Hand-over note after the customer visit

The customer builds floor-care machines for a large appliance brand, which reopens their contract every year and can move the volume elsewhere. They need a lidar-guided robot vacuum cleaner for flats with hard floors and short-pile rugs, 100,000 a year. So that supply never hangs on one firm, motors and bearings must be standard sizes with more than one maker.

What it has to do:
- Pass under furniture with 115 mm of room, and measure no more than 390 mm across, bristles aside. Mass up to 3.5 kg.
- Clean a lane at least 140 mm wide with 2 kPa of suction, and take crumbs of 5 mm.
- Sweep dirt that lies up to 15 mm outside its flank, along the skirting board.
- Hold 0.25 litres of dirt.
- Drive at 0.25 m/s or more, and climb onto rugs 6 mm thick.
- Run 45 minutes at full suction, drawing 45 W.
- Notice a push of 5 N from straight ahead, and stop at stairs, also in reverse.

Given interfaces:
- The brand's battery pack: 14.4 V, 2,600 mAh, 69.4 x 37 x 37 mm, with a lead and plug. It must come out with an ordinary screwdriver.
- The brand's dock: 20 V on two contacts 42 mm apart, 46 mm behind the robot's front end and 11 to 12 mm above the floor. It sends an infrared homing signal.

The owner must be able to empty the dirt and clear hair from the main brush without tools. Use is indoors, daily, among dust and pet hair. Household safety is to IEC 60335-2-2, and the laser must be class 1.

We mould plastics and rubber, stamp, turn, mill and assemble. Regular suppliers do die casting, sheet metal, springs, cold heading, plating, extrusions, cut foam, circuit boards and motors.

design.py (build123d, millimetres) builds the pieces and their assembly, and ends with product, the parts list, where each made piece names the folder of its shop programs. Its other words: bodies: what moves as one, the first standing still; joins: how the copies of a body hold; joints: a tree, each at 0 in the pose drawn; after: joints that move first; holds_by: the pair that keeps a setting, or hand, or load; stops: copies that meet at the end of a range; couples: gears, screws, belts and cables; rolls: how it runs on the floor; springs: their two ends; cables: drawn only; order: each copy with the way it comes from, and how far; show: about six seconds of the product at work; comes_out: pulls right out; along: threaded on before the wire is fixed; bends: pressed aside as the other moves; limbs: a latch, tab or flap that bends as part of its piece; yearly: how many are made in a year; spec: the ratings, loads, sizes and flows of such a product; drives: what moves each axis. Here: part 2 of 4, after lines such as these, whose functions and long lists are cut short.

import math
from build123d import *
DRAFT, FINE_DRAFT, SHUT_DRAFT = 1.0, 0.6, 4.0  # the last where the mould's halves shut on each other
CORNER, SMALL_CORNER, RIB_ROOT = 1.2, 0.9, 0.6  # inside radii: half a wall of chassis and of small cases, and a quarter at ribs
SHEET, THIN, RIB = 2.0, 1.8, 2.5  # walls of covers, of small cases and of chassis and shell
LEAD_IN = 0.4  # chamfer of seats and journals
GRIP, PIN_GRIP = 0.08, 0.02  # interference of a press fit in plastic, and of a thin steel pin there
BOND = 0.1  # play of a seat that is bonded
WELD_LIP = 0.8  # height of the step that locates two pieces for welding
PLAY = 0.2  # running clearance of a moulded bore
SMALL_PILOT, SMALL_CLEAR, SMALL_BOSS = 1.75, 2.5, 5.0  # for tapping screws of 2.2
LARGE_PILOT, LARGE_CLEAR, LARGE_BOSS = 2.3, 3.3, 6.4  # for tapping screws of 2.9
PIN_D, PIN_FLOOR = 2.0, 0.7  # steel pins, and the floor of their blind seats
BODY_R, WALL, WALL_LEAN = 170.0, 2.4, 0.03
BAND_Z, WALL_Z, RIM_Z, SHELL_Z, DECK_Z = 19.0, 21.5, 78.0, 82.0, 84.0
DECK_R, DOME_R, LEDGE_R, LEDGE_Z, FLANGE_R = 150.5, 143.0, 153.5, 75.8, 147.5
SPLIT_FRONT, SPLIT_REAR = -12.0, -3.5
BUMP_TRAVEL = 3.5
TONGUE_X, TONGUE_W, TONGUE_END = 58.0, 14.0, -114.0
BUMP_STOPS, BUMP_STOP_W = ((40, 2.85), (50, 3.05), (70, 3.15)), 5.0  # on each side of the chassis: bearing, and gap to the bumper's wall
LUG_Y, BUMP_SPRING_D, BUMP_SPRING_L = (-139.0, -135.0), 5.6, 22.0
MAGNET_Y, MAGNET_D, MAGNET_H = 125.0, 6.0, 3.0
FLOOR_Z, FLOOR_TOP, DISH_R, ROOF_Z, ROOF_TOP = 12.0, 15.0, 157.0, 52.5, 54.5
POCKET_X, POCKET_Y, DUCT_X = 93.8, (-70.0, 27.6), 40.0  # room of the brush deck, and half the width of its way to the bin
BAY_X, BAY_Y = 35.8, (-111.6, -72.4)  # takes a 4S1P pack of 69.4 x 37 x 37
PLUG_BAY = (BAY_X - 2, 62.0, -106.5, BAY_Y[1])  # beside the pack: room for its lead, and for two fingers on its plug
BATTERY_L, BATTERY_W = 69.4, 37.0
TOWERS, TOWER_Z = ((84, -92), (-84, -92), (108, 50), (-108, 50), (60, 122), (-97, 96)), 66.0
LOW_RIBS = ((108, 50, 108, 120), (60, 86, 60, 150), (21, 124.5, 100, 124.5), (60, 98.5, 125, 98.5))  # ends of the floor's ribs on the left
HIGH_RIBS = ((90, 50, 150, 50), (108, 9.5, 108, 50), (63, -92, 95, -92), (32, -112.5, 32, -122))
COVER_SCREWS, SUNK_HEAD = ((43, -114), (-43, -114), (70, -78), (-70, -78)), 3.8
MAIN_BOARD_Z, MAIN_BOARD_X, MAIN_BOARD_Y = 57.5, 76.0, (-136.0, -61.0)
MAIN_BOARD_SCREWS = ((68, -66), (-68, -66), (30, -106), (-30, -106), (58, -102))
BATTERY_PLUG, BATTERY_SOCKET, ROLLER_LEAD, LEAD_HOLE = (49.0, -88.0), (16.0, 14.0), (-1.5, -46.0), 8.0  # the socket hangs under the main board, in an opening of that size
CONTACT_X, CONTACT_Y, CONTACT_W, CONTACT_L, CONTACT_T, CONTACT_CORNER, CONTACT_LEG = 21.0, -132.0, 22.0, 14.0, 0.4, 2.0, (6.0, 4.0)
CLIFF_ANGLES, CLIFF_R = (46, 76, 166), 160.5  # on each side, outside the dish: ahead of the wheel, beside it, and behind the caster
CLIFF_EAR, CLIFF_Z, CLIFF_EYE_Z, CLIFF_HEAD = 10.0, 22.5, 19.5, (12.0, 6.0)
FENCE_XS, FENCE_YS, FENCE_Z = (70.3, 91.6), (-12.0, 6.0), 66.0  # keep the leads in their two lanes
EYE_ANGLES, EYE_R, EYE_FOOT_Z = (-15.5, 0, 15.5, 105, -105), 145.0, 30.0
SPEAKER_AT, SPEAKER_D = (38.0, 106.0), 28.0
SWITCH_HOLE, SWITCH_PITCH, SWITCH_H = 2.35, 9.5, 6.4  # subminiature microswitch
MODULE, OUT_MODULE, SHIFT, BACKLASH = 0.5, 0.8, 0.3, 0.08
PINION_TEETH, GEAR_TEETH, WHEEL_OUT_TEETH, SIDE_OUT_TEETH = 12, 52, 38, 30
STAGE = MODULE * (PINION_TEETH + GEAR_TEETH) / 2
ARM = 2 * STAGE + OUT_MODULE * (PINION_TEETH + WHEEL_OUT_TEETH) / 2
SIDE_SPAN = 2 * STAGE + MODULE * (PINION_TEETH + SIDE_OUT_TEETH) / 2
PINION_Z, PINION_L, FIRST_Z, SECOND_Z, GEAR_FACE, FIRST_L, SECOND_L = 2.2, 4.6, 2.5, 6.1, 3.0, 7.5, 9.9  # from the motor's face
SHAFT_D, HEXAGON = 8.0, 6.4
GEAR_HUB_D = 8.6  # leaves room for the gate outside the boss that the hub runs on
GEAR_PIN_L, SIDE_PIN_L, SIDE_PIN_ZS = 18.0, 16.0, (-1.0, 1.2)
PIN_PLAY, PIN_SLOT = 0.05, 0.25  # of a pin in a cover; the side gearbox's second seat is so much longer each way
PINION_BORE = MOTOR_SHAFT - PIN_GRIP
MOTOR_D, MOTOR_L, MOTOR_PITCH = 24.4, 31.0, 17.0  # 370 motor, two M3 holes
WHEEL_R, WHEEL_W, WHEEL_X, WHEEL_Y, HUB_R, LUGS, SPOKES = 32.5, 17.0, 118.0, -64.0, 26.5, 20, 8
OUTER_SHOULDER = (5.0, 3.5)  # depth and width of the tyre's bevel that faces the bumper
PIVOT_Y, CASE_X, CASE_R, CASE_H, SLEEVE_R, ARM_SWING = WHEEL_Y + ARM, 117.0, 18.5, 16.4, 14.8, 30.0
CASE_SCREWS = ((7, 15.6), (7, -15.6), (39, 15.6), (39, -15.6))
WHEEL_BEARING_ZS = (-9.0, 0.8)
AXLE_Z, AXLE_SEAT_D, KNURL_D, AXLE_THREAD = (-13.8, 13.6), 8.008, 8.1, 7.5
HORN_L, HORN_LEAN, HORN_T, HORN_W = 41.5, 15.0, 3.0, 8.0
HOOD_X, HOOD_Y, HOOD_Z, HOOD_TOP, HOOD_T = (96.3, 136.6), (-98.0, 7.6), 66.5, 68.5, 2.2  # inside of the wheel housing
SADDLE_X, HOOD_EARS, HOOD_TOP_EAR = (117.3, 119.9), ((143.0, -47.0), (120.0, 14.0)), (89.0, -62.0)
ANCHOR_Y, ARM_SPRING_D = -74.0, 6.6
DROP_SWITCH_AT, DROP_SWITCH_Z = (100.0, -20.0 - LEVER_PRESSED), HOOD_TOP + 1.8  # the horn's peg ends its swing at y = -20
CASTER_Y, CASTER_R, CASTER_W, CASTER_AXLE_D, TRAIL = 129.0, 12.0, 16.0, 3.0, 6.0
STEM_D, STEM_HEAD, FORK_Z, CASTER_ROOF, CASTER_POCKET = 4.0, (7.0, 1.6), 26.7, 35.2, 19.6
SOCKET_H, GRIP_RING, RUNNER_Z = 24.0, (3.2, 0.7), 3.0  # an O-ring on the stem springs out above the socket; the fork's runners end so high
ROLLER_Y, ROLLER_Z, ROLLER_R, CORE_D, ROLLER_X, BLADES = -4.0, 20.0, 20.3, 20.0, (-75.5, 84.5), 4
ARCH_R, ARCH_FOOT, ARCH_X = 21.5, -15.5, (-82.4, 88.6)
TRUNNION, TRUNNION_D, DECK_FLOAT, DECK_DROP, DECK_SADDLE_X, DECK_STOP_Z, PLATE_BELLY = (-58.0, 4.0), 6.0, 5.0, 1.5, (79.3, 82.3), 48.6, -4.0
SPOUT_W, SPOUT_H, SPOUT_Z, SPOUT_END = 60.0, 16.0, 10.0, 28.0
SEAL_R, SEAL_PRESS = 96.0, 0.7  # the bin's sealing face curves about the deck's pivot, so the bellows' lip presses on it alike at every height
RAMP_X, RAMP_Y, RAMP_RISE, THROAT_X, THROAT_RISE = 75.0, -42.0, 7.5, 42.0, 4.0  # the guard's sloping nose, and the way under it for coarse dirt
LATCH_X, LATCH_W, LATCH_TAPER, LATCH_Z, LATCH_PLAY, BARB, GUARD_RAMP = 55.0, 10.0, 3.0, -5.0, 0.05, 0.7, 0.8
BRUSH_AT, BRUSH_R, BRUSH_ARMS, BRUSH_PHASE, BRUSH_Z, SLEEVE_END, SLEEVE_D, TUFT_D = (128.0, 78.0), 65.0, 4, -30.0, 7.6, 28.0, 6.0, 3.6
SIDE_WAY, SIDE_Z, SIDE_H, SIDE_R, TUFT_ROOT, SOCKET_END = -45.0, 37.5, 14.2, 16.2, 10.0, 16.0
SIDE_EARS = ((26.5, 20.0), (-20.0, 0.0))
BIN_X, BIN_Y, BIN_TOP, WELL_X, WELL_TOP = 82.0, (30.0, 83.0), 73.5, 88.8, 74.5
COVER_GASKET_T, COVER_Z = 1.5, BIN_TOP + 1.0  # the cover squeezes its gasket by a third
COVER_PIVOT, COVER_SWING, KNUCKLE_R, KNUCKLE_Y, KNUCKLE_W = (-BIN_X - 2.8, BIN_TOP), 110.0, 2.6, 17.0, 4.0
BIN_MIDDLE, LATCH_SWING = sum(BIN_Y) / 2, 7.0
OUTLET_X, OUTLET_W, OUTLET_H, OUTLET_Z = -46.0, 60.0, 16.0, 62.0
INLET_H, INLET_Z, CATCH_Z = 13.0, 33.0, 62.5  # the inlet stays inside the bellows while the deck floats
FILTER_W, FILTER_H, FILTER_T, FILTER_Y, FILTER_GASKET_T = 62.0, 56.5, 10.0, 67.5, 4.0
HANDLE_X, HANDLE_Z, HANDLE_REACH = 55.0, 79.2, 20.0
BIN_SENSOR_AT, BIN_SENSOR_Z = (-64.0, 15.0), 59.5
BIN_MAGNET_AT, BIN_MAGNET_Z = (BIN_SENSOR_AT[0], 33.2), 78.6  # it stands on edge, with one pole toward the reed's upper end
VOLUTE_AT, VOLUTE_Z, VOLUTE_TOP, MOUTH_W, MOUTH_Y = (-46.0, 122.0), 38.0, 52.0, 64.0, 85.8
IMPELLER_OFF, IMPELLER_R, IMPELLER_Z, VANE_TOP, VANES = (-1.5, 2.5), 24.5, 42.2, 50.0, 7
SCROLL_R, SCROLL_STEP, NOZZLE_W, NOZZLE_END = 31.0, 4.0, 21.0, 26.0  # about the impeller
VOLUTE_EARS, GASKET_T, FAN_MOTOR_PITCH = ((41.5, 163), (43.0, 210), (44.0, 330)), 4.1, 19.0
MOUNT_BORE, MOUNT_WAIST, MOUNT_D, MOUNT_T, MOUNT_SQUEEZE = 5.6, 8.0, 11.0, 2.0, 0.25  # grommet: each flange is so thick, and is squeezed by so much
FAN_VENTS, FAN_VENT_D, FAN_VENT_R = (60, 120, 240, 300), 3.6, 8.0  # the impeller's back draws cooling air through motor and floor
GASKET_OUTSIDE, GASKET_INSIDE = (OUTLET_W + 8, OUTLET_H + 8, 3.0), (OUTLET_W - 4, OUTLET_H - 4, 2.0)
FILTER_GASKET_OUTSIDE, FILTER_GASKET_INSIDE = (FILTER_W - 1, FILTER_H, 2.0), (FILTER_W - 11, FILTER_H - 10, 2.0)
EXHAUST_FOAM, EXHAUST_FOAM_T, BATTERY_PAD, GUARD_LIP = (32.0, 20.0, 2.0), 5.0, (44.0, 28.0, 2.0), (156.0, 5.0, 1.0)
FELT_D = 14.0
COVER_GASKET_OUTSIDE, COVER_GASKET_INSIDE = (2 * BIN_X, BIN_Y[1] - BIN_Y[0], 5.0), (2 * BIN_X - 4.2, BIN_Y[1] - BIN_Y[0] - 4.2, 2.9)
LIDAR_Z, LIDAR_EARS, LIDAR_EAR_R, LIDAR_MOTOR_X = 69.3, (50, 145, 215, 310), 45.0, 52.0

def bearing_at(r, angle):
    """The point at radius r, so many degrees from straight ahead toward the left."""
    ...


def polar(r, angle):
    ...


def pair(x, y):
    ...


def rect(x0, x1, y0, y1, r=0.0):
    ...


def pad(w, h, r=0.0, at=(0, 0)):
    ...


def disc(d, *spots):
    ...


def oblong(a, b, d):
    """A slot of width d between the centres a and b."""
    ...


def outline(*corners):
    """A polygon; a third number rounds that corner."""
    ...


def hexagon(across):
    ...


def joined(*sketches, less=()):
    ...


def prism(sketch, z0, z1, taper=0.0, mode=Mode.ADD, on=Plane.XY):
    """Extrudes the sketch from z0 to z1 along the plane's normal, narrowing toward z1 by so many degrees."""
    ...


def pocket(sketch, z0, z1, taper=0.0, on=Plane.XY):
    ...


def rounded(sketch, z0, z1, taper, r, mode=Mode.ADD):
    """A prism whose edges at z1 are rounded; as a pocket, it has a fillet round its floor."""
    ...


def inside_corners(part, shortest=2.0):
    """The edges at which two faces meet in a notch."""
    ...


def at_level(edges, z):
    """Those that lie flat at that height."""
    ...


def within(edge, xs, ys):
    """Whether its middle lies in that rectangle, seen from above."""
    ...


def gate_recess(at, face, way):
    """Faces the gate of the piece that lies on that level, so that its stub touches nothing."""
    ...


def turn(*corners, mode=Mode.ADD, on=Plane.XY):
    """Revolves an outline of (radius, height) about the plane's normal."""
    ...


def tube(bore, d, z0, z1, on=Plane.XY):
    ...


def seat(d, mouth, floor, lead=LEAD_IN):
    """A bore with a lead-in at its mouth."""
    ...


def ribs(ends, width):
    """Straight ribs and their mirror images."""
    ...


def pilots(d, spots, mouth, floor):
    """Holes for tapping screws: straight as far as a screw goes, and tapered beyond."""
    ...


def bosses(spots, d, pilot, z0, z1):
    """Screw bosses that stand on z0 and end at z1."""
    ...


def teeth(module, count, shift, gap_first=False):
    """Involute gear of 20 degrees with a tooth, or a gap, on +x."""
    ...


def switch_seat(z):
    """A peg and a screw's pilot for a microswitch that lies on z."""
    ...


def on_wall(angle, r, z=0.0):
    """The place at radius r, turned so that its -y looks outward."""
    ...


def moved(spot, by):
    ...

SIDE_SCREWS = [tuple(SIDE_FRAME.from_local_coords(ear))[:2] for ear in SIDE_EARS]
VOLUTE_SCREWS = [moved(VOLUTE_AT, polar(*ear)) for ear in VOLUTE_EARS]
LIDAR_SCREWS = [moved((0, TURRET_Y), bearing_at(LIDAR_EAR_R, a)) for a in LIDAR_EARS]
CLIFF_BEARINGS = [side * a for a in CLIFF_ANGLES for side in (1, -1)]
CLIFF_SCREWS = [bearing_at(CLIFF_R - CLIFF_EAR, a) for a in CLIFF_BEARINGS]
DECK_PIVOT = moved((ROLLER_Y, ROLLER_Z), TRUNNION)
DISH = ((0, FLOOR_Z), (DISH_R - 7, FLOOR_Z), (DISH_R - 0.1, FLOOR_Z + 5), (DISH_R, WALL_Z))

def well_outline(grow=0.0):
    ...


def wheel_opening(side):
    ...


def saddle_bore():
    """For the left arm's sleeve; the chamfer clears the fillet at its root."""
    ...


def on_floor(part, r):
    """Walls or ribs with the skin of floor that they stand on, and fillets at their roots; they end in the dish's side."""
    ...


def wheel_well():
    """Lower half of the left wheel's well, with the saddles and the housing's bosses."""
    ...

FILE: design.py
def make_chassis():
    with BuildPart() as rear_flange:  # carries the shell; a screen at each end closes the view through the split
        turn((DISH_R - 1, BAND_Z), (BODY_R - 0.7, BAND_Z), (BODY_R - 0.6, WALL_Z), (DISH_R - 1, WALL_Z))
        pocket(joined(rect(-200, 200, -200, SPLIT_REAR + 0.6), less=[joined(disc(327.4), less=[rect(-200, 200, -200, -28)])]), BAND_Z, WALL_Z)
    with BuildPart() as screens:
        turn((160.6, WALL_Z), (163.5, WALL_Z), (163, LEDGE_Z - 3), (161.2, LEDGE_Z - 3))
        prism(rect(-200, 200, -27, 5), WALL_Z, LEDGE_Z, FINE_DRAFT, Mode.INTERSECT)
    with BuildPart() as front_wall:
        turn((DISH_R - RIB, WALL_Z), (DISH_R, WALL_Z), (DISH_R - 0.3, 43), (DISH_R - RIB + 0.3, 43))
        prism(rect(-80, 80, -200, 0), WALL_Z, ROOF_Z, DRAFT, Mode.INTERSECT)
    with BuildPart() as stops:  # take a glancing blow once the bump switch has tripped, and keep the bumper off the tyres
        for angle, gap in BUMP_STOPS:
            with Locations(*[Rot(0, 0, side * angle) for side in (1, -1)]):
                prism(rect(-BUMP_STOP_W / 2, BUMP_STOP_W / 2, gap + WALL - BODY_R, 2 - DISH_R, 1), WALL_Z - SHEET, WALL_Z)
    with BuildPart() as channels:  # of the retainer's tongues and the bumper springs, and the floor's ribs
        prism(ribs(LOW_RIBS, THIN), FLOOR_TOP, WALL_Z - 0.5, FINE_DRAFT)
        prism(ribs(HIGH_RIBS, SHEET), FLOOR_TOP, WHEEL_R, FINE_DRAFT)
        with Locations(*pair(TONGUE_X, 0)):
            prism(rect(-TONGUE_W / 2 - 3, TONGUE_W / 2 + 3, -160, TONGUE_END + BUMP_TRAVEL + 2.2), FLOOR_TOP, WALL_Z - 0.2, FINE_DRAFT)
            prism(rect(-5.4, 5.4, LUG_Y[0] - 2.2, LUG_Y[1] + BUMP_SPRING_L + 2.2), WALL_Z - 0.2, WALL_Z + 6, FINE_DRAFT)
    with BuildPart() as rooms:  # deck pocket, battery bay, bin well and caster pocket
        prism(rect(-POCKET_X - 2.3, POCKET_X + 2.3, POCKET_Y[0] - 2.4, POCKET_Y[1] + 2.3), FLOOR_TOP, ROOF_TOP, FINE_DRAFT)
        prism(rect(-BAY_X - 2.3, BAY_X + 2.3, BAY_Y[0] - 2.3, POCKET_Y[0] - 1, 3), FLOOR_TOP, ROOF_TOP, FINE_DRAFT)
        prism(rect(*[v + by for v, by in zip(PLUG_BAY, (0, 2.3, -2.3, 3))], 1), FLOOR_TOP, ROOF_TOP, FINE_DRAFT)
        for side in (1, -1):  # beside each wheel
            prism(rect(side * (HOOD_X[0] - RIB - 0.3), side * (POCKET_X + 2.3), HOOD_Y[0] - RIB - 0.3, POCKET_Y[0] - 1), FLOOR_TOP, ROOF_TOP, FINE_DRAFT)
        prism(well_outline(RIB + 0.4), FLOOR_TOP, WELL_TOP, FINE_DRAFT)
        pocket(well_outline(), WELL_TOP, FLOOR_TOP, FINE_DRAFT)
        pocket(rect(OUTLET_X - OUTLET_W / 2 - 5, OUTLET_X + OUTLET_W / 2 + 5, BIN_Y[1] - 1, MOUTH_Y + 3), WELL_TOP, VOLUTE_TOP - 3, DRAFT)
        prism(disc(2 * CASTER_POCKET + 4.6, (0, CASTER_Y)), FLOOR_TOP, CASTER_ROOF + SHEET, FINE_DRAFT)
    with BuildPart() as posts:
        prism(disc(9.6, (0, CASTER_Y)), CASTER_ROOF + SHEET, CASTER_ROOF + SOCKET_H, FINE_DRAFT)
        prism(disc(12, *TOWERS), FLOOR_TOP, TOWER_Z, FINE_DRAFT)  # for the shell's screws
        bosses(COVER_SCREWS, SMALL_BOSS, SMALL_PILOT, FLOOR_TOP, FLOOR_TOP + 4)
        bosses(CLIFF_SCREWS, SMALL_BOSS, SMALL_PILOT, FLOOR_TOP, CLIFF_Z)
        bosses([bearing_at(EYE_R, a) for a in EYE_ANGLES], SMALL_BOSS, SMALL_PILOT, FLOOR_TOP, EYE_FOOT_Z)
        bosses(SIDE_SCREWS, LARGE_BOSS, LARGE_PILOT, FLOOR_TOP, SIDE_Z - 2 * THIN)
        shoulder, top = VOLUTE_Z - MOUNT_T + MOUNT_SQUEEZE, VOLUTE_Z + SHEET + MOUNT_T - MOUNT_SQUEEZE
        for at, foot in zip(VOLUTE_SCREWS, (WALL_Z, FLOOR_TOP, FLOOR_TOP)):  # the spigot goes through the grommet, takes the screw's force and sets the rubber's squeeze
            prism(disc(MOUNT_WAIST + 0.6, at), foot, shoulder, FINE_DRAFT)
            prism(disc(MOUNT_BORE, at), shoulder, top, FINE_DRAFT)
            pilots(LARGE_PILOT, [at], top, foot)
        bosses(MAIN_BOARD_SCREWS, SMALL_BOSS, SMALL_PILOT, ROOF_TOP, MAIN_BOARD_Z)
        bosses(LIDAR_SCREWS, LARGE_BOSS, LARGE_PILOT, ROOF_TOP, LIDAR_Z - SHEET)
        bosses(pair(*HOOD_TOP_EAR), LARGE_BOSS, LARGE_PILOT, ROOF_TOP, HOOD_Z)
        prism(disc(4.2, *pair(TONGUE_X, -118)), WALL_Z + 6, MAIN_BOARD_Z, FINE_DRAFT)  # prop the main board
        bosses([BIN_SENSOR_AT], SMALL_BOSS, SMALL_PILOT, ROOF_TOP, BIN_SENSOR_Z)
        prism(joined(*[pad(THIN, 6, at=at) for x in FENCE_XS for y in FENCE_YS for at in pair(x, y)]), ROOF_TOP, FENCE_Z, DRAFT)
        with Locations(SPEAKER_AT):
            tube(SPEAKER_D + 0.2, SPEAKER_D + 3.4, FLOOR_TOP, FLOOR_TOP + 3)
    with BuildPart() as guides:  # hold the bin against the push of gasket and bellows
        sides = [pad(WELL_X - BIN_X + 2.4, SHEET, at=at) for y in (BIN_Y[0] + 11, BIN_Y[1] - 9) for at in pair((WELL_X + BIN_X) / 2 - 0.4, y)]
        prism(joined(*sides, *[pad(SHEET, 3.6, at=at) for at in pair(BIN_X - 7, BIN_Y[1] + 0.4)]), FLOOR_TOP, FLOOR_TOP + 24, FINE_DRAFT)
        prism(joined(*[pad(RIB, 6, at=at) for at in pair(BIN_X - 7, BIN_Y[0] + 0.8)]), FLOOR_TOP, BIN_TOP - 6, FINE_DRAFT)
        add(bin_body(0.15), mode=Mode.SUBTRACT)
    with BuildPart() as hollows:  # what is open from below
        with Locations(*pair(TONGUE_X, 0)):
            prism(rect(-TONGUE_W / 2 - 0.9, TONGUE_W / 2 + 0.9, -170, TONGUE_END + BUMP_TRAVEL + 0.08), FLOOR_Z - 1, BAND_Z + 0.3, FINE_DRAFT)
            prism(rect(-3.25, 3.25, LUG_Y[0], LUG_Y[1] + BUMP_SPRING_L + 0.04), BAND_Z, BAND_Z + 6.3, FINE_DRAFT)
        rounded(rect(-POCKET_X, POCKET_X, *POCKET_Y, 2), FLOOR_Z, ROOF_Z, FINE_DRAFT, CORNER)
        bay = outline((-BAY_X, BAY_Y[1], 2), (-BAY_X, BAY_Y[0], 2), (BAY_X, BAY_Y[0], 2), (BAY_X, PLUG_BAY[2], 1), (PLUG_BAY[1], PLUG_BAY[2], 2), (PLUG_BAY[1], BAY_Y[1], 2))
        rounded(bay, FLOOR_Z, ROOF_Z, FINE_DRAFT, CORNER)
        add(duct())
        rounded(disc(2 * CASTER_POCKET, (0, CASTER_Y)), FLOOR_Z - 1, CASTER_ROOF, FINE_DRAFT, CORNER)
        prism(joined(wheel_opening(1), wheel_opening(-1), disc(SHAFT_D + 4.8, BRUSH_AT)), FLOOR_Z - 1, WALL_Z + 1)
        prism(disc(7.8, *TOWERS), FLOOR_Z, TOWER_Z - 2.2, FINE_DRAFT)
        prism(disc(LARGE_CLEAR, *TOWERS), TOWER_Z - 3, TOWER_Z)
        prism(joined(pad(*BATTERY_SOCKET, 1, BATTERY_PLUG), disc(LEAD_HOLE, ROLLER_LEAD), disc(SMALL_PILOT, *MAIN_BOARD_SCREWS)), ROOF_Z, ROOF_TOP)
        prism(floor_openings(), FLOOR_Z, FLOOR_TOP)
        prism(joined(*[on_wall(a, CLIFF_R) * pad(CLIFF_HEAD[0] + 0.4, CLIFF_HEAD[1] + 0.4) for a in CLIFF_BEARINGS[-2:]]), BAND_Z - CORNER, WALL_Z)
    with BuildPart() as saddles:  # and upper stop of the brush deck
        half = TRUNNION_D / 2 + PLAY / 2
        prism(joined(*[pad(DECK_SADDLE_X[1] - DECK_SADDLE_X[0], 14, at=at) for at in pair(sum(DECK_SADDLE_X) / 2, DECK_PIVOT[0] - 1.6)]), ROOF_Z, DECK_PIVOT[1] - 7, FINE_DRAFT)
        mouth = outline(*[moved(DECK_PIVOT, by) for by in ((-half, 0), (half, 0), (half + 0.2, -8), (-half - 0.2, -8))])
        pocket(joined(disc(2 * half, DECK_PIVOT), mouth), -POCKET_X, POCKET_X, on=Plane.YZ)
        prism(pad(80, 1.8, at=(0, ROLLER_Y)), ROOF_Z, DECK_STOP_Z, DRAFT)
    left = wheel_well()
    with BuildPart() as p:
        turn(*DISH, (DISH_R - RIB, WALL_Z), (DISH_R - RIB - 0.1, FLOOR_Z + 6.3, CORNER), (DISH_R - 7.8, FLOOR_TOP), (0, FLOOR_TOP))
        add(rear_flange.part)
        fillet(at_level(inside_corners(p.part), BAND_Z), CORNER)
        for feature in (screens.part, front_wall.part, stops.part, on_floor(channels.part, SMALL_CORNER), on_floor(rooms.part, CORNER), left, left.mirror(Plane.YZ), posts.part, guides.part):
            add(feature)
        add(hollows.part, mode=Mode.SUBTRACT)
        add(saddles.part)
        gate_recess((0, BIN_MIDDLE), FLOOR_TOP, -1)
        with Locations((0, CASTER_Y)):
            seat(STEM_D + PLAY, CASTER_ROOF, CASTER_ROOF + SOCKET_H, 2 * LEAD_IN)
    return p.part


def floor_openings():
    """For the contacts' tabs, the speaker and the bottom cover's screws."""
    return joined(*[pad(CONTACT_LEG[0] + 0.4, 3 * CONTACT_T, at=(x, y + side * (CONTACT_L - CONTACT_T) / 2)) for x, y in pair(CONTACT_X, CONTACT_Y) for side in (1, -1)],
                  disc(2.5, SPEAKER_AT, *[moved(SPEAKER_AT, polar(6.5, 60 * k)) for k in range(6)]), disc(SMALL_PILOT, *COVER_SCREWS))


def duct():
    """The bellows' way from the deck's pocket into the bin's well."""
    with BuildPart() as p:
        prism(rect(-DUCT_X, DUCT_X, POCKET_Y[1] - 7, DECK_PIVOT[0] + SEAL_R + SEAL_PRESS + 0.6), FLOOR_Z, ROOF_Z - 0.5, SHUT_DRAFT)
    return p.part


def make_bottom_cover():
    """Holds the battery in and closes the deck's saddles. Its edges are ramps and its screws are sunk, so that it slides over a sill."""
    rear, low, reach, land = ROLLER_Y - 36, FLOOR_Z - SHEET, 17, FLOOR_Z - 0.6
    notch = ROLLER_Y + RAMP_Y - 2
    plan = [(RAMP_X + 2, notch, 2), (RAMP_X + 2, rear, 3), (POCKET_X + 1, rear, 3), (POCKET_X + 1, -76, 5), (77, -84, 5), (70, -109.5, 5), (49.5, -109.5, 2), (49.5, -123, 6)]
    plate = outline(*plan, *[(-x, y, r) for x, y, r in plan[::-1]])
    with BuildPart() as p:
        prism(plate, FLOOR_Z, land)
        prism(plate, land, low, 60)
        for at in pair(sum(DECK_SADDLE_X) / 2, DECK_PIVOT[0]):
            prism(pad(2.2, TRUNNION_D - 0.1, at=at), FLOOR_Z, DECK_PIVOT[1] - TRUNNION_D / 2 - 0.1, FINE_DRAFT)
        for x in (ARCH_X[0] - SHEET / 2, ARCH_X[1] + SHEET / 2):  # lower stops of the deck
            prism(pad(6, 2, at=(x, DECK_PIVOT[0] + reach - 1)), FLOOR_Z, ROLLER_Z + PLATE_BELLY - reach * math.tan(math.radians(DECK_DROP)), DRAFT)
        with Locations((0, sum(BAY_Y) / 2)):
            with GridLocations(24, 0, 3, 1):
                prism(pad(1.4, BATTERY_W - 4), FLOOR_Z, FLOOR_Z + 2)
        with Locations(*COVER_SCREWS):
            turn((0, low), (SUNK_HEAD / 2 + 0.2, low), (SMALL_CLEAR / 2, low + (SUNK_HEAD - SMALL_CLEAR) / 2 + 0.2), (SMALL_CLEAR / 2, FLOOR_Z), (0, FLOOR_Z), mode=Mode.SUBTRACT)
    return p.part


def make_battery_pad():
    with BuildPart() as p:
        prism(pad(*BATTERY_PAD), 0, 2)
    return p.part


def make_contact(folded=True):
    """Charging pad; its two tabs go through the floor and are folded over, and one takes the lead."""
    t, half, (leg_w, tab), floor = CONTACT_T, CONTACT_L / 2, CONTACT_LEG, FLOOR_TOP - FLOOR_Z
    upright = floor + tab + (0.75 * math.pi - 2) * t
    end = [(half, floor, t), (half + tab, floor), (half + tab, floor + t), (half - t, floor + t, 2 * t)] if folded else [(half, upright), (half - t, upright)]
    side = [(half, -t, 2 * t), *end, (half - t, 0, t)]
    with BuildPart() as p:
        prism(outline(*side, *[(-y, *rest) for y, *rest in side[::-1]]), -leg_w / 2, leg_w / 2, on=Plane.YZ)
        prism(pad(CONTACT_W, CONTACT_L - 4 * t, CONTACT_CORNER), -t, 0)
    return p.part


def make_left_housing():
    """Upper half of the wheel well: closes the saddles, stops the arm and carries spring and drop switch."""
    (x0, x1), (y0, y1), t = HOOD_X, HOOD_Y, HOOD_T
    swing = (HOOD_TOP - WHEEL_R) * math.tan(math.radians(HORN_LEAN)) + HORN_W / 2 / math.cos(math.radians(HORN_LEAN))
    with BuildPart() as p:
        prism(rect(x0 - t, x1 + t + 0.1, y0 - t, y1 + t), WHEEL_R, HOOD_TOP, FINE_DRAFT)
        pocket(rect(x0 - 10, x0 - t + 0.8, y0 - 5, y1 + 5), WHEEL_R, HOOD_TOP, FINE_DRAFT)
        pocket(rect(x0, x1 + 0.1, y0, y1), WHEEL_R, HOOD_Z, FINE_DRAFT)
        prism(rect(SADDLE_X[0] - 0.2, SADDLE_X[1] + 0.2, WHEEL_Y + WHEEL_R + 2, y1 + 1), HOOD_Z, WHEEL_R, FINE_DRAFT)
        pocket(rect(x0 - 5, x0 + 0.6, y0 - 5, y1 + 5), WHEEL_R, ROOF_TOP + 0.2, FINE_DRAFT)
        beside_horn = ((CASE_X - 1, CASE_X + 2), (WHEEL_Y, y1))
        fillet(inside_corners(p.part, 15).filter_by(lambda e: not within(e, *beside_horn)), SMALL_CORNER)
        pocket(hood_corner(), WHEEL_R, HOOD_TOP, FINE_DRAFT)
        saddle_bore()
        prism(rect(x0, x0 + 8, WHEEL_Y + 4, WHEEL_Y + 6.2), HOOD_Z, WHEEL_R + CASE_R, FINE_DRAFT)  # upper stop
        for (x, y), root in zip(HOOD_EARS, ((x1 + 1.2, HOOD_EARS[0][1]), (HOOD_EARS[1][0], y1 + 1.2))):
            prism(joined(disc(7.4, (x, y)), pad(abs(x - root[0]) or 7.4, abs(y - root[1]) or 7.4, at=((x + root[0]) / 2, (y + root[1]) / 2))), WHEEL_R, WHEEL_R + t)
        prism(joined(oblong(HOOD_TOP_EAR, (x0, HOOD_TOP_EAR[1]), 8), pad(21, 14, 2, moved(DROP_SWITCH_AT, (0, 2)))), HOOD_Z, HOOD_TOP)
        pocket(disc(LARGE_CLEAR, *HOOD_EARS), WHEEL_R, WHEEL_R + t)
        pocket(disc(LARGE_CLEAR, HOOD_TOP_EAR), HOOD_Z, HOOD_TOP)
        horn = CASE_X - HORN_T
        pocket(joined(rect(horn - 0.5, CASE_X, PIVOT_Y - swing, y1 - 0.6), rect(horn - 10, horn, y1 - 7, y1 - 0.6)), HOOD_Z - SMALL_CORNER, HOOD_TOP)
        with Locations((CASE_X - HORN_T / 2, ANCHOR_Y - 1.5)):  # the spring hooks round this post, and the shell keeps it on
            prism(pad(3, 3, 1), HOOD_TOP, SHELL_Z - RIB - 0.6, DRAFT)
            prism(outline((-0.9, 0), (0.9, 0), (0.9, -6), (-0.9, -6)), HOOD_TOP, HOOD_TOP + 3)
        with Locations(DROP_SWITCH_AT):
            prism(disc(SMALL_BOSS + 0.2, (SWITCH_PITCH / 2, 0)), HOOD_Z, DROP_SWITCH_Z - 8.6, FINE_DRAFT)
            prism(joined(pad(14, 2.8), disc(SMALL_BOSS + 0.2, (SWITCH_PITCH / 2, 0))), HOOD_TOP, DROP_SWITCH_Z)
            switch_seat(DROP_SWITCH_Z)
    return p.part


def hood_corner(reach=1.0):
    """The housing's front outer corner is open toward the grille."""
    (x0, y0), (x1, y1) = (HOOD_X[1] - 14, HOOD_Y[0] - 6), (HOOD_X[1] + 8, HOOD_Y[0] + 27)
    return outline((x0, y0), (x1 + reach, y0), (x1 + reach, y1), (x1, y1))


def make_right_housing():
    with BuildPart() as p:
        add(make_left_housing())
        mirror(about=Plane.YZ, mode=Mode.REPLACE)
    return p.part

# ======================================================================== caster

def make_caster_fork():
    """Its cheeks run forward as ramps, which lift the tail onto a sill before the roller meets it."""
    cheek, top, nose, tail = CASTER_W / 2 + 0.4, FORK_Z + SHEET, -14.5, TRAIL + 6
    side_view = outline((nose - 1, FORK_Z), (nose - 1, FLOOR_Z + 0.5), (TRAIL - 3, RUNNER_Z), (TRAIL + 1, RUNNER_Z), (tail + 1, CASTER_R - 3), (tail + 1, FORK_Z))
    with BuildPart() as cheeks:
        for side in (1, -1):
            prism(rect(side * cheek, side * (cheek + 2.8), nose, tail, 1), FORK_Z, RUNNER_Z, FINE_DRAFT)
        prism(side_view, -20, 20, mode=Mode.INTERSECT, on=Plane.YZ)
    with BuildPart() as p:
        prism(disc(2 * CASTER_POCKET - 2), FORK_Z, top)
        prism(disc(STEM_D + 2 * THIN), top, CASTER_ROOF, DRAFT)  # its end is the thrust face
        add(cheeks.part)
        fillet(at_level(inside_corners(p.part, 1), FORK_Z), RIB_ROOT)
        fillet(at_level(inside_corners(p.part), top), SMALL_CORNER)
        seat(STEM_D - GRIP, FORK_Z, CASTER_ROOF, 0.3)
        pocket(disc(CASTER_AXLE_D - GRIP, (TRAIL, CASTER_R)), -20, 20, on=Plane.YZ)
    return p.part


def make_caster_roller():
    half, bore = CASTER_W / 2, (CASTER_AXLE_D + PLAY) / 2
    with BuildPart() as p:
        with BuildSketch(Plane.XZ):
            with BuildLine():
                ThreePointArc((CASTER_R - 1.6, half), (CASTER_R, 0), (CASTER_R - 1.6, -half))
                Polyline((CASTER_R - 1.6, -half), (bore, -half), (bore, half), (CASTER_R - 1.6, half))
            make_face()
        revolve(axis=Axis.Z)
        for side in (1, -1):
            pocket(joined(disc(2 * CASTER_R - 6), less=[disc(6.6)]), side * half, side, DRAFT)
    return p.part


def grip_groove():
    """Ends of the O-ring's groove, from the stem's head."""
    start = CASTER_ROOF + SOCKET_H - FORK_Z
    return start - 0.1, start + GRIP_RING[1] + 0.2


def stem_profile():
    (head, high), length = STEM_HEAD, grip_groove()[1] + 2
    return [(0, -high), (head / 2 - 0.3, -high), (head / 2, 0.3 - high), (head / 2, 0), (STEM_D / 2, 0), (STEM_D / 2, length - 0.6), (STEM_D / 2 - LEAD_IN, length), (0, length)]


def make_caster_stem():
    """Pressed into the fork up to its head. It turns in the chassis, and pulls out by hand."""
    with BuildPart() as p:
        turn(*stem_profile())
        pocket(joined(disc(STEM_D + 1), less=[disc(GRIP_RING[0])]), *grip_groove())
    return p.part


# ======================================================================== bin and blower

def bin_outline(grow=0.0):
    return rect(-BIN_X - grow, BIN_X + grow, BIN_Y[0] - grow, BIN_Y[1] + grow, 5 + grow)


def bin_body(grow=0.0, floor=FLOOR_TOP, lead=0.0):
    """The bin's outside, or what lies so far inside it. The chamfer at its foot leads it past gasket and bellows."""
    low, middle, high = (moved(DECK_PIVOT, polar(SEAL_R - grow, angle)) for angle in (DRAFT, 10, 20))
    foot = low[0] + (low[1] - floor) * math.tan(math.radians(DRAFT))
    with BuildSketch() as hollow:
        with BuildLine():
            ThreePointArc(low, middle, high)
            Polyline(high, (high[0] - 1, high[1]), (high[0] - 1, floor - 1), (foot + lead + 1, floor - 1), (foot, floor + lead), low)
        make_face()
    with BuildPart() as p:
        prism(bin_outline(grow), BIN_TOP, floor, FINE_DRAFT)
        if lead:
            chamfer(p.faces().sort_by(Axis.Z)[0].edges(), lead)
        pocket(hollow.sketch, -WELL_X, WELL_X, on=Plane.YZ)
    return p.part


def bin_ports(grow=0.0):
    """Inlet and outlet, across and up."""
    return pad(SPOUT_W + 2 * grow, INLET_H + 2 * grow, 3, (0, INLET_Z)), pad(FILTER_GASKET_INSIDE[0] + 2 * grow, OUTLET_H + 2 * grow, 3, (OUTLET_X, OUTLET_Z))


def bin_catch(grow=0.0):
    return pad(LATCH_W + 2 + 2 * grow, 3 + 2 * grow, at=(sum(BIN_Y) / 2, CATCH_Z - 1.5))


def knuckles(near, far):
    """From where to where along y the two knuckles lie that are so far from the bin's middle."""
    return [(BIN_MIDDLE + side * near, BIN_MIDDLE + side * far) for side in (1, -1)]


def bin_lug():
    """About the cover's pivot; the open cover rests on its flat."""
    touch, wall = polar(KNUCKLE_R, COVER_SWING), -BIN_X - COVER_PIVOT[0]
    heel = moved(touch, polar(KNUCKLE_R, COVER_SWING + 90))
    with BuildSketch() as s:
        with BuildLine():
            ThreePointArc((KNUCKLE_R, 0), polar(KNUCKLE_R, COVER_SWING / 2), touch)
            Polyline(touch, heel, (heel[0] - 0.1, 0), (heel[0] + 0.4, -2.4), (wall + 1, -8), (wall + 1, 0), (KNUCKLE_R, 0))
        make_face()
        Circle((PIN_D + PLAY) / 2, mode=Mode.SUBTRACT)
    return Pos(*COVER_PIVOT) * s.sketch


def make_bin():
    floor, outside = FLOOR_TOP + THIN, bin_body(lead=1)
    with BuildPart() as inside:
        add(bin_body(-SHEET, floor))
        half, near, far = SPOUT_W / 2 + 2, BIN_Y[0], BIN_Y[0] + 19  # riser: keeps the dirt from falling back
        pocket(outline((-half - RIB, near), (-half, near), (-half, far), (half, far), (half, near), (half + RIB, near), (half + RIB, far + RIB), (-half - RIB, far + RIB)), floor, floor + 30, FINE_DRAFT)
        left, right = OUTLET_X + FILTER_W / 2 + 0.2, OUTLET_X - FILTER_W / 2 - 0.2  # the filter slides down behind these ribs, which press it on its gasket
        pocket(outline((left, BIN_Y[1] - 1), (left + 2.4, BIN_Y[1] - 1), (left + 2.4, FILTER_Y - 2.4), (left - 4, FILTER_Y - 2.4), (left - 4, FILTER_Y), (left, FILTER_Y)), floor, BIN_TOP - 14, FINE_DRAFT)
        pocket(joined(rect(1 - BIN_X, right + 4, FILTER_Y - 2.4, FILTER_Y), rect(1 - BIN_X, right, FILTER_Y + 4, FILTER_Y + 6.4)), floor, BIN_TOP - 14, FINE_DRAFT)
    with BuildPart() as p:
        add(outside)
        add(inside.part, mode=Mode.SUBTRACT)
        seating = ((right - 0.5, left + 0.5), (FILTER_Y - 0.5, BIN_Y[1]))  # stays square for the filter
        fillet(inside_corners(p.part).filter_by(lambda e: not within(e, *seating)), SMALL_CORNER)
        inner, outer, front = half + 0.4, half + RIB - 0.4, near + 1.7  # the riser's upper part, a little thinner, with its ends in the bin's wall
        prism(outline((-outer, front), (-inner, front), (-inner, far + 0.4, SMALL_CORNER), (inner, far + 0.4, SMALL_CORNER), (inner, front), (outer, front),
                      (outer, far + RIB - 0.4), (-outer, far + RIB - 0.4)), floor + 29, floor + 48, FINE_DRAFT)
        inlet, outlet = bin_ports()
        pocket(inlet, -BIN_Y[0] + 1, -BIN_Y[0] - 7, on=Plane.XZ)
        pocket(outlet, -BIN_Y[1] - 1, -BIN_Y[1] + 4, on=Plane.XZ)
        pocket(bin_catch(), BIN_X + 1, BIN_X - 0.9, on=Plane.YZ)
        for a, b in knuckles(KNUCKLE_Y + PLAY, KNUCKLE_Y + KNUCKLE_W):
            with BuildPart(mode=Mode.PRIVATE) as lug:
                prism(bin_lug(), -a, -b, on=Plane.XZ)
                prism(rect(-WELL_X - 1, -BIN_X + 2, a, b), BIN_TOP + KNUCKLE_R, BIN_TOP - 9, FINE_DRAFT, Mode.INTERSECT)
            add(lug.part)
    return p.part


def latch(face, root, catch, ramp=0.0):
    """A snap arm beside the face at +x that reaches from root past the ledge at catch. With a ramp of that slope it lets go when pulled."""
    way = math.copysign(1, catch - root)
    hook = catch + way * (LATCH_PLAY + ramp * BARB)
    tip = hook + way * 2.4
    with BuildPart() as arm:
        prism(outline((face + 0.35, root), (face + 1.85, root), (face + 1.4, tip), (face + 0.5, tip), (face - BARB, hook + way * 0.5), (face - BARB, hook),
                      (face + 0.2, hook - way * ramp * (BARB + 0.2))), -LATCH_W / 2, LATCH_W / 2, on=Plane.XZ)
        prism(pad(10, LATCH_W, at=(face, 0)), root, tip, LATCH_TAPER, Mode.INTERSECT)
    add(arm.part)


def latch_window(face, into_arm=0.0):
    """Lets the steel that forms a barb through, which tapers like the arm."""
    return rect(face - 1.35, face + 0.35 + into_arm, -LATCH_W / 2, LATCH_W / 2)


def thumb_tab():
    """Flares out from the end of the cover's latch: a fingertip under it frees the barb and lifts the cover."""
    x, z = BIN_X + 0.6, CATCH_Z - 1.2
    return outline((x, z), (x + 0.7, z + 0.6), (x + 5, z - 3.4), (x + 4.2, z - 4.4), (x, z - 1))


def make_bin_cover():
    """Hinged at the filter's end, and latched at the other."""
    top, (x, z), face = COVER_Z + SHEET, COVER_PIVOT, BIN_X - 0.1
    with BuildPart() as tab:
        prism(thumb_tab(), -LATCH_W / 2, LATCH_W / 2, on=Plane.XZ)
        prism(pad(20, LATCH_W, at=(face, 0)), COVER_Z, CATCH_Z - 8, LATCH_TAPER, Mode.INTERSECT)
    with BuildPart() as p:
        prism(rect(x + KNUCKLE_R, face + 1.85, *BIN_Y, 3), COVER_Z, top)
        prism(joined(bin_outline(-SHEET - 0.4), less=[bin_outline(-SHEET - 1.7), rect(-BIN_X, OUTLET_X + FILTER_W / 2 + 1, FILTER_Y - 1, BIN_Y[1])]), COVER_Z, BIN_TOP - 2)
        lean = FILTER_H * math.tan(math.radians(FINE_DRAFT))  # this tongue holds the filter parallel to the bin's wall
        prism(rect(OUTLET_X - 20, OUTLET_X + 20, FILTER_Y - 2.4, FILTER_Y + lean + 0.3), COVER_Z, BIN_TOP - 2, 20)
        with Locations(BIN_MAGNET_AT):
            cradle, half = MAGNET_D + BOND, (MAGNET_H + BOND) / 2
            prism(pad(MAGNET_D + 2.8, MAGNET_H + 2.8, 1), top, top + MAGNET_H)
            pocket(oblong((0, BIN_MAGNET_Z), (0, BIN_MAGNET_Z + cradle), cradle), -half, half, on=Plane.XZ)
        r = KNUCKLE_R - PLAY
        knuckle = outline((x - r, COVER_Z), (x - r + 0.1, z - r, 2.2), (x + r - 0.1, z - r, 2.2), (x + r, COVER_Z), (x + r + 1, COVER_Z), (x + r + 1, top), (x - r + 0.1, top, 1.5))
        for a, b in knuckles(KNUCKLE_Y - KNUCKLE_W, KNUCKLE_Y):
            prism(joined(knuckle, less=[disc(PIN_D - PIN_GRIP, COVER_PIVOT)]), -a, -b, on=Plane.XZ)
        with Locations((0, BIN_MIDDLE)):
            latch(face, COVER_Z, CATCH_Z)
            add(tab.part)
            pocket(latch_window(face), COVER_Z, top)
        with Locations(Pos(0, BIN_MIDDLE), Pos(0, BIN_MIDDLE) * Rot(0, 0, 180)):
            prism(outline((-3.2, top), (3.2, top), (2.8, HANDLE_Z + 2.5, 2.3), (-2.8, HANDLE_Z + 2.5, 2.3)), HANDLE_X + 0.3, HANDLE_X + 3.3, on=Plane.YZ)
            pocket(disc(PIN_D + PLAY, (0, HANDLE_Z)), HANDLE_X, HANDLE_X + 4, on=Plane.YZ)
            prism(pad(2, 5, at=(-30, HANDLE_REACH)), top, HANDLE_Z - 1.5)  # the handle lies on these
            prism(pad(2, 5, at=(30, HANDLE_REACH)), top, HANDLE_Z - 1.5)
    return p.part


def make_cover_gasket():
    with BuildPart() as p:
        prism(joined(pad(*COVER_GASKET_OUTSIDE), less=[pad(*COVER_GASKET_INSIDE)]), 0, COVER_GASKET_T)
    return p.part


def make_bin_handle():
    """Folding bail, about its pins."""
    x, reach = HANDLE_X, HANDLE_REACH
    with BuildPart() as p:
        prism(outline((x, 0), (x, reach + 5, 9), (-x, reach + 5, 9), (-x, 0), (4.4 - x, 0), (4.4 - x, reach - 4, 4), (x - 4.4, reach - 4, 4), (x - 4.4, 0)), -1.5, 1.5)
        for side in (1, -1):
            prism(disc(5), side * x, side * (x - 4.4), on=Plane.YZ)
        pocket(disc(PIN_D - PIN_GRIP), -x, x, on=Plane.YZ)
    return p.part


def volute_outline(grow=0.0, end=NOZZLE_END):
    """A scroll of three quarter circles, which widens from its tongue to the nozzle."""
    half, r = SCROLL_STEP / 2, SCROLL_R + grow
    outer = half + r + 2 * SCROLL_STEP
    inner, cutoff = outer - NOZZLE_W - 2 * grow, math.hypot(half, r - half)
    tongue = inner, math.sqrt(cutoff ** 2 - inner ** 2)
    with BuildSketch() as s:
        with BuildLine():
            for k, centre in enumerate(((-half, -half), (half, -half), (half, half))):
                CenterArc(centre, r + k * SCROLL_STEP, 90 * (k + 1), 90)
            Polyline((outer, half), (outer, end), (inner, end), tongue)
            TangentArc((-half, r - half), tongue, tangent=(1, 0))
        make_face()
    return Pos(*IMPELLER_OFF) * s.sketch


def fan_motor_screws():
    return [moved(IMPELLER_OFF, spot) for spot in pair(FAN_MOTOR_PITCH / 2, 0)]


def make_volute():
    floor = VOLUTE_Z + SHEET
    with BuildPart() as p:
        prism(volute_outline(), VOLUTE_Z, VOLUTE_TOP, FINE_DRAFT)
        rounded(volute_outline(-1.9, NOZZLE_END + 3), VOLUTE_TOP, floor, FINE_DRAFT, SMALL_CORNER, Mode.SUBTRACT)
        for r, a in VOLUTE_EARS:
            prism(joined(oblong(polar(SCROLL_R - 3, a), polar(r, a), MOUNT_WAIST + 4.4), less=[disc(MOUNT_WAIST, polar(r, a))]), VOLUTE_Z, floor)
        vents = [moved(IMPELLER_OFF, polar(FAN_VENT_R, a)) for a in FAN_VENTS]
        pocket(joined(disc(8.2, IMPELLER_OFF), disc(2.2, *fan_motor_screws()), disc(FAN_VENT_D, *vents)), VOLUTE_Z, floor)
    return p.part


def hood_outline(grow=0.0, mouth=0.0):
    r = MOUTH_W / 2 + grow
    return outline((-r, MOUTH_Y - VOLUTE_AT[1] - mouth), (r, MOUTH_Y - VOLUTE_AT[1] - mouth), (r, r - 4, r - 4), (-r, r - 4, r - 4))


def make_volute_cover():
    with BuildPart() as p:
        prism(joined(volute_outline(), hood_outline()), VOLUTE_TOP, VOLUTE_TOP + SHEET)
        prism(joined(volute_outline(-2, NOZZLE_END - 2), less=[volute_outline(-3), Pos(*IMPELLER_OFF) * rect(-SCROLL_STEP, NOZZLE_W + SCROLL_STEP, 0, SCROLL_R)]), VOLUTE_TOP, VOLUTE_TOP - WELD_LIP)
        prism(joined(hood_outline(-THIN - 0.1, -1), less=[hood_outline(-THIN - 1.1, 4)]), VOLUTE_TOP + SHEET, VOLUTE_TOP + SHEET + WELD_LIP)
        turn((0, VOLUTE_TOP), (12.5, VOLUTE_TOP), (12.6, VOLUTE_TOP + 0.8), (14, VOLUTE_TOP + SHEET), (0, VOLUTE_TOP + SHEET), mode=Mode.SUBTRACT, on=Plane(origin=IMPELLER_OFF))
    return p.part


def make_inlet_hood():
    low, high = VOLUTE_TOP + SHEET, OUTLET_Z + OUTLET_H / 2
    with BuildPart() as p:
        prism(hood_outline(), low, high + THIN, FINE_DRAFT)
        rounded(hood_outline(-THIN, 4), low, high, FINE_DRAFT, SMALL_CORNER, Mode.SUBTRACT)
    return p.part


def make_impeller():
    """Pressed on its knurled shaft; with the shroud welded on, the rotor is balanced to G6.3."""
    back = IMPELLER_Z + 1.5
    with BuildSketch() as vanes:
        with BuildLine() as path:
            ThreePointArc(polar(11, 0), polar(17.5, -32), polar(IMPELLER_R - 1, -58))
        with PolarLocations(0, VANES):
            SlotArc(path.wire(), 1.4)
    with BuildPart() as p:
        prism(disc(2 * IMPELLER_R), IMPELLER_Z, back)
        prism(vanes.sketch, back, VANE_TOP, FINE_DRAFT)
        prism(disc(7), back, VANE_TOP - 1, 3 * DRAFT)
        seat(3 - 1.5 * PIN_GRIP, IMPELLER_Z, VANE_TOP, 0.3)
    return p.part


def make_impeller_shroud():
    with BuildPart() as p:
        tube(25, 2 * IMPELLER_R + 1.6, VANE_TOP, VANE_TOP + 1.3)
        tube(2 * IMPELLER_R - 0.4, 2 * IMPELLER_R + 1.6, VANE_TOP, VANE_TOP - WELD_LIP)
    return p.part


def make_inlet_gasket():
    with BuildPart() as p:
        prism(joined(pad(*GASKET_OUTSIDE), less=[pad(*GASKET_INSIDE)]), 0, GASKET_T)
    return p.part


def make_filter_gasket():
    with BuildPart() as p:
        prism(joined(pad(*FILTER_GASKET_OUTSIDE), less=[pad(*FILTER_GASKET_INSIDE)]), 0, FILTER_GASKET_T)
    return p.part


def make_exhaust_foam():
    """Open-celled; it lies behind the vents."""
    with BuildPart() as p:
        prism(pad(*EXHAUST_FOAM), 0, EXHAUST_FOAM_T)
    return p.part


def make_felt_washer():
    with BuildPart() as p:
        tube(SHAFT_D, FELT_D, 0, 1)
    return p.part


# ======================================================================== wheel arms
# Gear cases have their origin on the motor's face, z into the case and x toward the output.

def motor_holes():
    return joined(disc(6.6), disc(3.2, (0, MOTOR_PITCH / 2), (0, -MOTOR_PITCH / 2)))


def pin_seats(d, back, z0, ends, floors):
    """Blind seats for the two gear pins: a boss from the wall between back and z0 to just short of each gear, and a pip outside where the floor lies beyond the wall."""
    way = math.copysign(1, back - z0)
    for k, (end, floor) in enumerate(zip(ends, floors), 1):
        with Locations((k * STAGE, 0)):
            prism(disc(4.6), z0, end, FINE_DRAFT)
            if (floor - back) * way > 0:
                prism(disc(4.6), back, floor + way)
            seat(d, end, floor, 0.3)


def horn_spot(behind=0.0):
    return moved(polar(HORN_L, 90 + HORN_LEAN), polar(behind, 180 + HORN_LEAN))


def horn_outline():
    half = HORN_W / 2
    return outline((half, CASE_R - 3), (half, HORN_L + 3.2, 3), (-7.8, HORN_L + 3.2, 3), (-7.8, HORN_L - 3.5, 1), (-half, HORN_L - 6), (-half, CASE_R - 3)).rotate(Axis.Z, HORN_LEAN)


def make_left_gear_case():
    inner_end, outer_end = WHEEL_BEARING_ZS[1] + 5, WHEEL_BEARING_ZS[0]
    with BuildPart() as p:
        prism(oblong((0, 0), (ARM, 0), 2 * CASE_R), CASE_H, 0, FINE_DRAFT)
        prism(horn_outline(), 0, HORN_T)
        prism(rect(-HORN_W / 2, HORN_W / 2, CASE_R - 3, CASE_R + 0.6).rotate(Axis.Z, HORN_LEAN), HORN_T, CASE_H, FINE_DRAFT)  # stiffens its root
        pocket(oblong((0, 0), (ARM, 0), 2 * (CASE_R - THIN)), CASE_H, THIN, FINE_DRAFT)
        prism(disc(3.6, horn_spot(4.6)), HORN_T, HORN_T + 9, DRAFT)  # presses the drop switch
        pocket(disc(2, horn_spot(-1)), 0, HORN_T)  # takes the spring's hook
        prism(disc(2 * SLEEVE_R + 0.2), 0, CASE_X - HOOD_X[1] - 3.5, FINE_DRAFT / 1.1)
        fillet(at_level(inside_corners(p.part), 0), RIB_ROOT)
        rounded(disc(MOTOR_D + 1), CASE_X - HOOD_X[1] - 3.5, 0, FINE_DRAFT / 1.1, SMALL_CORNER, Mode.SUBTRACT)
        with Locations((ARM, 0)):  # two 688 bearings, one from each side
            prism(disc(20), 0, outer_end, DRAFT)
            prism(disc(20), THIN, inner_end, DRAFT)
            pocket(disc(13.4), outer_end, inner_end)
            seat(16 + BOND, outer_end, outer_end + 5)
            seat(16 + BOND, inner_end, inner_end - 5)
        prism(disc(SMALL_BOSS - 0.2, *CASE_SCREWS), THIN, CASE_H, FINE_DRAFT)
        corners = inside_corners(p.part, 1)
        fillet(at_level(corners, 0) + at_level(corners, THIN), SMALL_CORNER)
        pin_seats(PIN_D - PIN_GRIP, 0, THIN, (FIRST_Z - 0.2, SECOND_Z - 0.2), [PIN_FLOOR] * 2)
        pocket(disc(SMALL_PILOT, *CASE_SCREWS), CASE_H, CASE_H - 6.5)
        pocket(disc(2, *CASE_SCREWS), 0, CASE_H - 8, DRAFT)
        pocket(motor_holes(), 0, THIN)
    return p.part


def make_right_gear_case():
    with BuildPart() as p:
        add(make_left_gear_case())
        mirror(about=Plane.XZ, mode=Mode.REPLACE)
    return p.part


def make_gear_cover():
    top = CASE_H + THIN
    with BuildPart() as p:
        prism(oblong((0, 0), (ARM, 0), 2 * CASE_R), CASE_H, top, 3 * DRAFT)
        pin_seats(PIN_D + PIN_PLAY, top, CASE_H, (FIRST_Z + FIRST_L + 0.2, SECOND_Z + SECOND_L + 0.2), [PIN_FLOOR + GEAR_PIN_L + PLAY] * 2)
        pocket(disc(SMALL_CLEAR, *CASE_SCREWS), CASE_H, top)
        tube(5, 8, top, CASE_X - HOOD_X[0] - 0.1)  # thrust ring on the pivot
    return p.part


def make_pinion():
    with BuildPart() as p:
        prism(teeth(MODULE, PINION_TEETH, SHIFT), 0, PINION_L)
        seat(PINION_BORE, PINION_L, 0, 0.1)
    return p.part


def compound_gear(module, length):
    with BuildPart() as p:
        prism(teeth(MODULE, GEAR_TEETH, -SHIFT, True), 0, GEAR_FACE)
        prism(teeth(module, PINION_TEETH, SHIFT), GEAR_FACE, length)
        pocket(joined(disc(21), less=[disc(GEAR_HUB_D)]), 0, 1.2, 5 * DRAFT)
        pocket(disc(PIN_D + 0.12), 0, length)
    return p.part


def make_first_gear():
    return compound_gear(MODULE, FIRST_L)


def make_second_gear():
    return compound_gear(OUT_MODULE, SECOND_L)


def axle_profile(d):
    """Half section of the wheel's axle, with a bearing seat of that diameter; its outer end becomes a hexagon."""
    (end, top), shoulder, knurl, corner = AXLE_Z, WHEEL_BEARING_ZS[0], WHEEL_BEARING_ZS[1] + 5.3, HEXAGON / math.sqrt(3)
    step = [(d / 2, knurl), (KNURL_D / 2, knurl)] if d < KNURL_D else []
    return [(0, end), (corner, end), (corner, shoulder), (d / 2, shoulder + LEAD_IN), *step, (KNURL_D / 2, top - LEAD_IN), (KNURL_D / 2 - LEAD_IN, top), (0, top)]


def make_wheel_axle():
    """Knurled in the gear, ground in the bearings, and tapped M3 in its hexagon."""
    end = AXLE_Z[0]
    with BuildPart() as p:
        turn(*axle_profile(AXLE_SEAT_D))
        pocket(joined(disc(2 * KNURL_D), less=[hexagon(HEXAGON)]), end, WHEEL_BEARING_ZS[0])
        turn((0, end), (1.5, end), (1.5, end + AXLE_THREAD), (1.25, end + AXLE_THREAD), (1.25, end + AXLE_THREAD + 1.5), (0, end + AXLE_THREAD + 2.25), mode=Mode.SUBTRACT)
    return p.part


def make_wheel_gear():
    low, high, bearing = SECOND_Z + GEAR_FACE + 0.8, SECOND_Z + SECOND_L - 0.2, WHEEL_BEARING_ZS[1] + 5
    with BuildPart() as p:
        prism(teeth(OUT_MODULE, WHEEL_OUT_TEETH, -SHIFT, True), low, high)
        pocket(joined(disc(23), less=[disc(12.4)]), high, low + 2.2, DRAFT)
        turn((0, low), (6.3, low), (6.2, bearing + 1.4), (5.2, bearing + 0.6), (5.2, bearing), (0, bearing))
        seat(KNURL_D - GRIP, bearing, AXLE_Z[1], 0.3)
    return p.part


def make_wheel_hub():
    """Along z from the inner face."""
    flange, socket, web = WHEEL_W - SHEET, CASE_X - WHEEL_BEARING_ZS[0] - WHEEL_X, 10.0
    with BuildPart() as p:
        turn((HUB_R - 1.4, 0), (HUB_R - 1.2, flange), (HUB_R, flange), (HUB_R, WHEEL_W), (HUB_R - 3.2, WHEEL_W), (HUB_R - 3.4, web + SHEET),
             (5.9, web + SHEET), (5.7, flange), (0, flange), (0, socket), (5.1, socket), (5.6, web, SMALL_CORNER), (HUB_R - 3.3, web, SMALL_CORNER), (HUB_R - 3.1, 0))
        with PolarLocations(0, SPOKES):
            prism(rect(5.2, HUB_R - 2.6, -0.9, 0.9), web + SHEET, flange, DRAFT)
        fillet(at_level(inside_corners(p.part), web + SHEET), RIB_ROOT)
        pocket(hexagon(HEXAGON + 0.15), socket, socket + 4.8, FINE_DRAFT)
        pocket(disc(LARGE_CLEAR), socket, flange)
    return p.part


def make_tyre():
    """Moulded onto the hub."""
    flange, shoulder = WHEEL_W - SHEET, WHEEL_R - 0.1
    with BuildPart() as p:
        turn((HUB_R - 1.4, 0), (WHEEL_R - 2.5, 0), (shoulder, 2.5), (WHEEL_R, WHEEL_W / 2), (shoulder, WHEEL_W - OUTER_SHOULDER[1]), (WHEEL_R - OUTER_SHOULDER[0], WHEEL_W),
             (HUB_R, WHEEL_W), (HUB_R, flange), (HUB_R - 1.2, flange))
        for start, side in ((0, 0), (180 / LUGS, WHEEL_W)):  # two staggered rows of lugs
            with PolarLocations(0, LUGS, start):
                pocket(outline((WHEEL_R - 2.2, -1.2), (WHEEL_R + 1, -2.2), (WHEEL_R + 1, 2.2), (WHEEL_R - 2.2, 1.2)), side, (side + 9 * WHEEL_W / 2) / 10, FINE_DRAFT)
    return p.part


def spring_tube(d, wire, length):
    with BuildPart() as p:
        tube(d - 2 * wire, d, 0, length)
    return p.part


def horn_hook():
    """Where the spring meets the horn: along and up."""
    along, up = horn_spot(-HORN_W / 2)
    return PIVOT_Y - along, WHEEL_R + up - 1


ARM_SPRING_L = round(horn_hook()[0] - ANCHOR_Y - 1.1, 1)
# The robot's weight overcomes the arm springs. Their hooks reach on round the post and into the horn's hole; they aren't drawn
ARM_SPRING = {"wire": 0.6, "active_coils": 34, "free_length": 32, "initial_tension": 0.9}
BUMP_SPRING = {"wire": 0.45, "active_coils": 12, "free_length": 26}


def make_arm_spring():
    return spring_tube(ARM_SPRING_D, ARM_SPRING["wire"], ARM_SPRING_L)


def make_bumper_spring():
    return spring_tube(BUMP_SPRING_D, BUMP_SPRING["wire"], BUMP_SPRING_L)


# ======================================================================== side brush

def side_outline(grow=0.0):
    return oblong((0, 0), (SIDE_SPAN - 5, 0), 2 * (SIDE_R + grow))


def side_flange():
    ears = [oblong(ear, (max(ear[0], -SIDE_R + 3), min(ear[1], SIDE_R - 3)), 7.4) for ear in SIDE_EARS]
    return joined(side_outline(), *ears, less=[disc(LARGE_CLEAR, *SIDE_EARS)])


def make_side_gear_cover():
    """Carries the motor."""
    with BuildPart() as p:
        prism(side_flange(), 0, THIN)
        pin_seats(PIN_D + PIN_PLAY, 0, THIN, (FIRST_Z - 0.2, SECOND_Z - 0.2), [z - PLAY for z in SIDE_PIN_ZS])
        slot = oblong((2 * STAGE - PIN_SLOT, 0), (2 * STAGE + PIN_SLOT, 0), PIN_D + PIN_PLAY)  # takes up the scatter of the pins' distance
        pocket(slot, SECOND_Z - 0.5, SIDE_PIN_ZS[1] - PLAY)
        pocket(slot, SECOND_Z - 0.5, SECOND_Z - 0.2, -45)
        pocket(motor_holes(), 0, THIN)
    return p.part


def make_side_gear_case():
    """Its long boss is the brush's bearing.."""
    with BuildPart() as p:
        prism(side_outline(), THIN, SIDE_H + THIN, FINE_DRAFT)
        prism(side_flange(), THIN, 2 * THIN, FINE_DRAFT)
        pocket(side_outline(-THIN), THIN, SIDE_H, FINE_DRAFT)
        pin_seats(PIN_D - 2 * PIN_GRIP, SIDE_H + THIN, SIDE_H, (FIRST_Z + FIRST_L + 0.2, SECOND_Z + FIRST_L + 0.2), [z + SIDE_PIN_L for z in SIDE_PIN_ZS])
        prism(disc(SHAFT_D + 4.2, (SIDE_SPAN, 0)), SIDE_H + THIN, SIDE_Z - FLOOR_Z, FINE_DRAFT)
        prism(disc(SHAFT_D + 3.4, (SIDE_SPAN, 0)), SIDE_H, SECOND_Z + FIRST_L + 0.1)
        with Locations((SIDE_SPAN, 0)):
            pocket(disc(SHAFT_D + PLAY), SECOND_Z + FIRST_L, SIDE_Z, FINE_DRAFT)
    return p.part


BRUSH_HUB_TOP, BRUSH_SEAT = FLOOR_Z - 1, FLOOR_Z - 5.6


def make_brush_gear():
    """Its hollow shaft runs in the case's boss, with the same taper.."""
    low, high, shoulder, end = SECOND_Z + GEAR_FACE + 0.6, SECOND_Z + FIRST_L, SIDE_Z - BRUSH_HUB_TOP, SIDE_Z - BRUSH_SEAT
    with BuildPart() as p:
        prism(teeth(MODULE, SIDE_OUT_TEETH, -SHIFT, True), low, high)
        prism(disc(SHAFT_D), high, shoulder, FINE_DRAFT)
        prism(hexagon(HEXAGON), shoulder, end, FINE_DRAFT)
        pocket(disc(4), low, end - 7, FINE_DRAFT)
        pocket(disc(SMALL_PILOT), low, end)
    return p.part
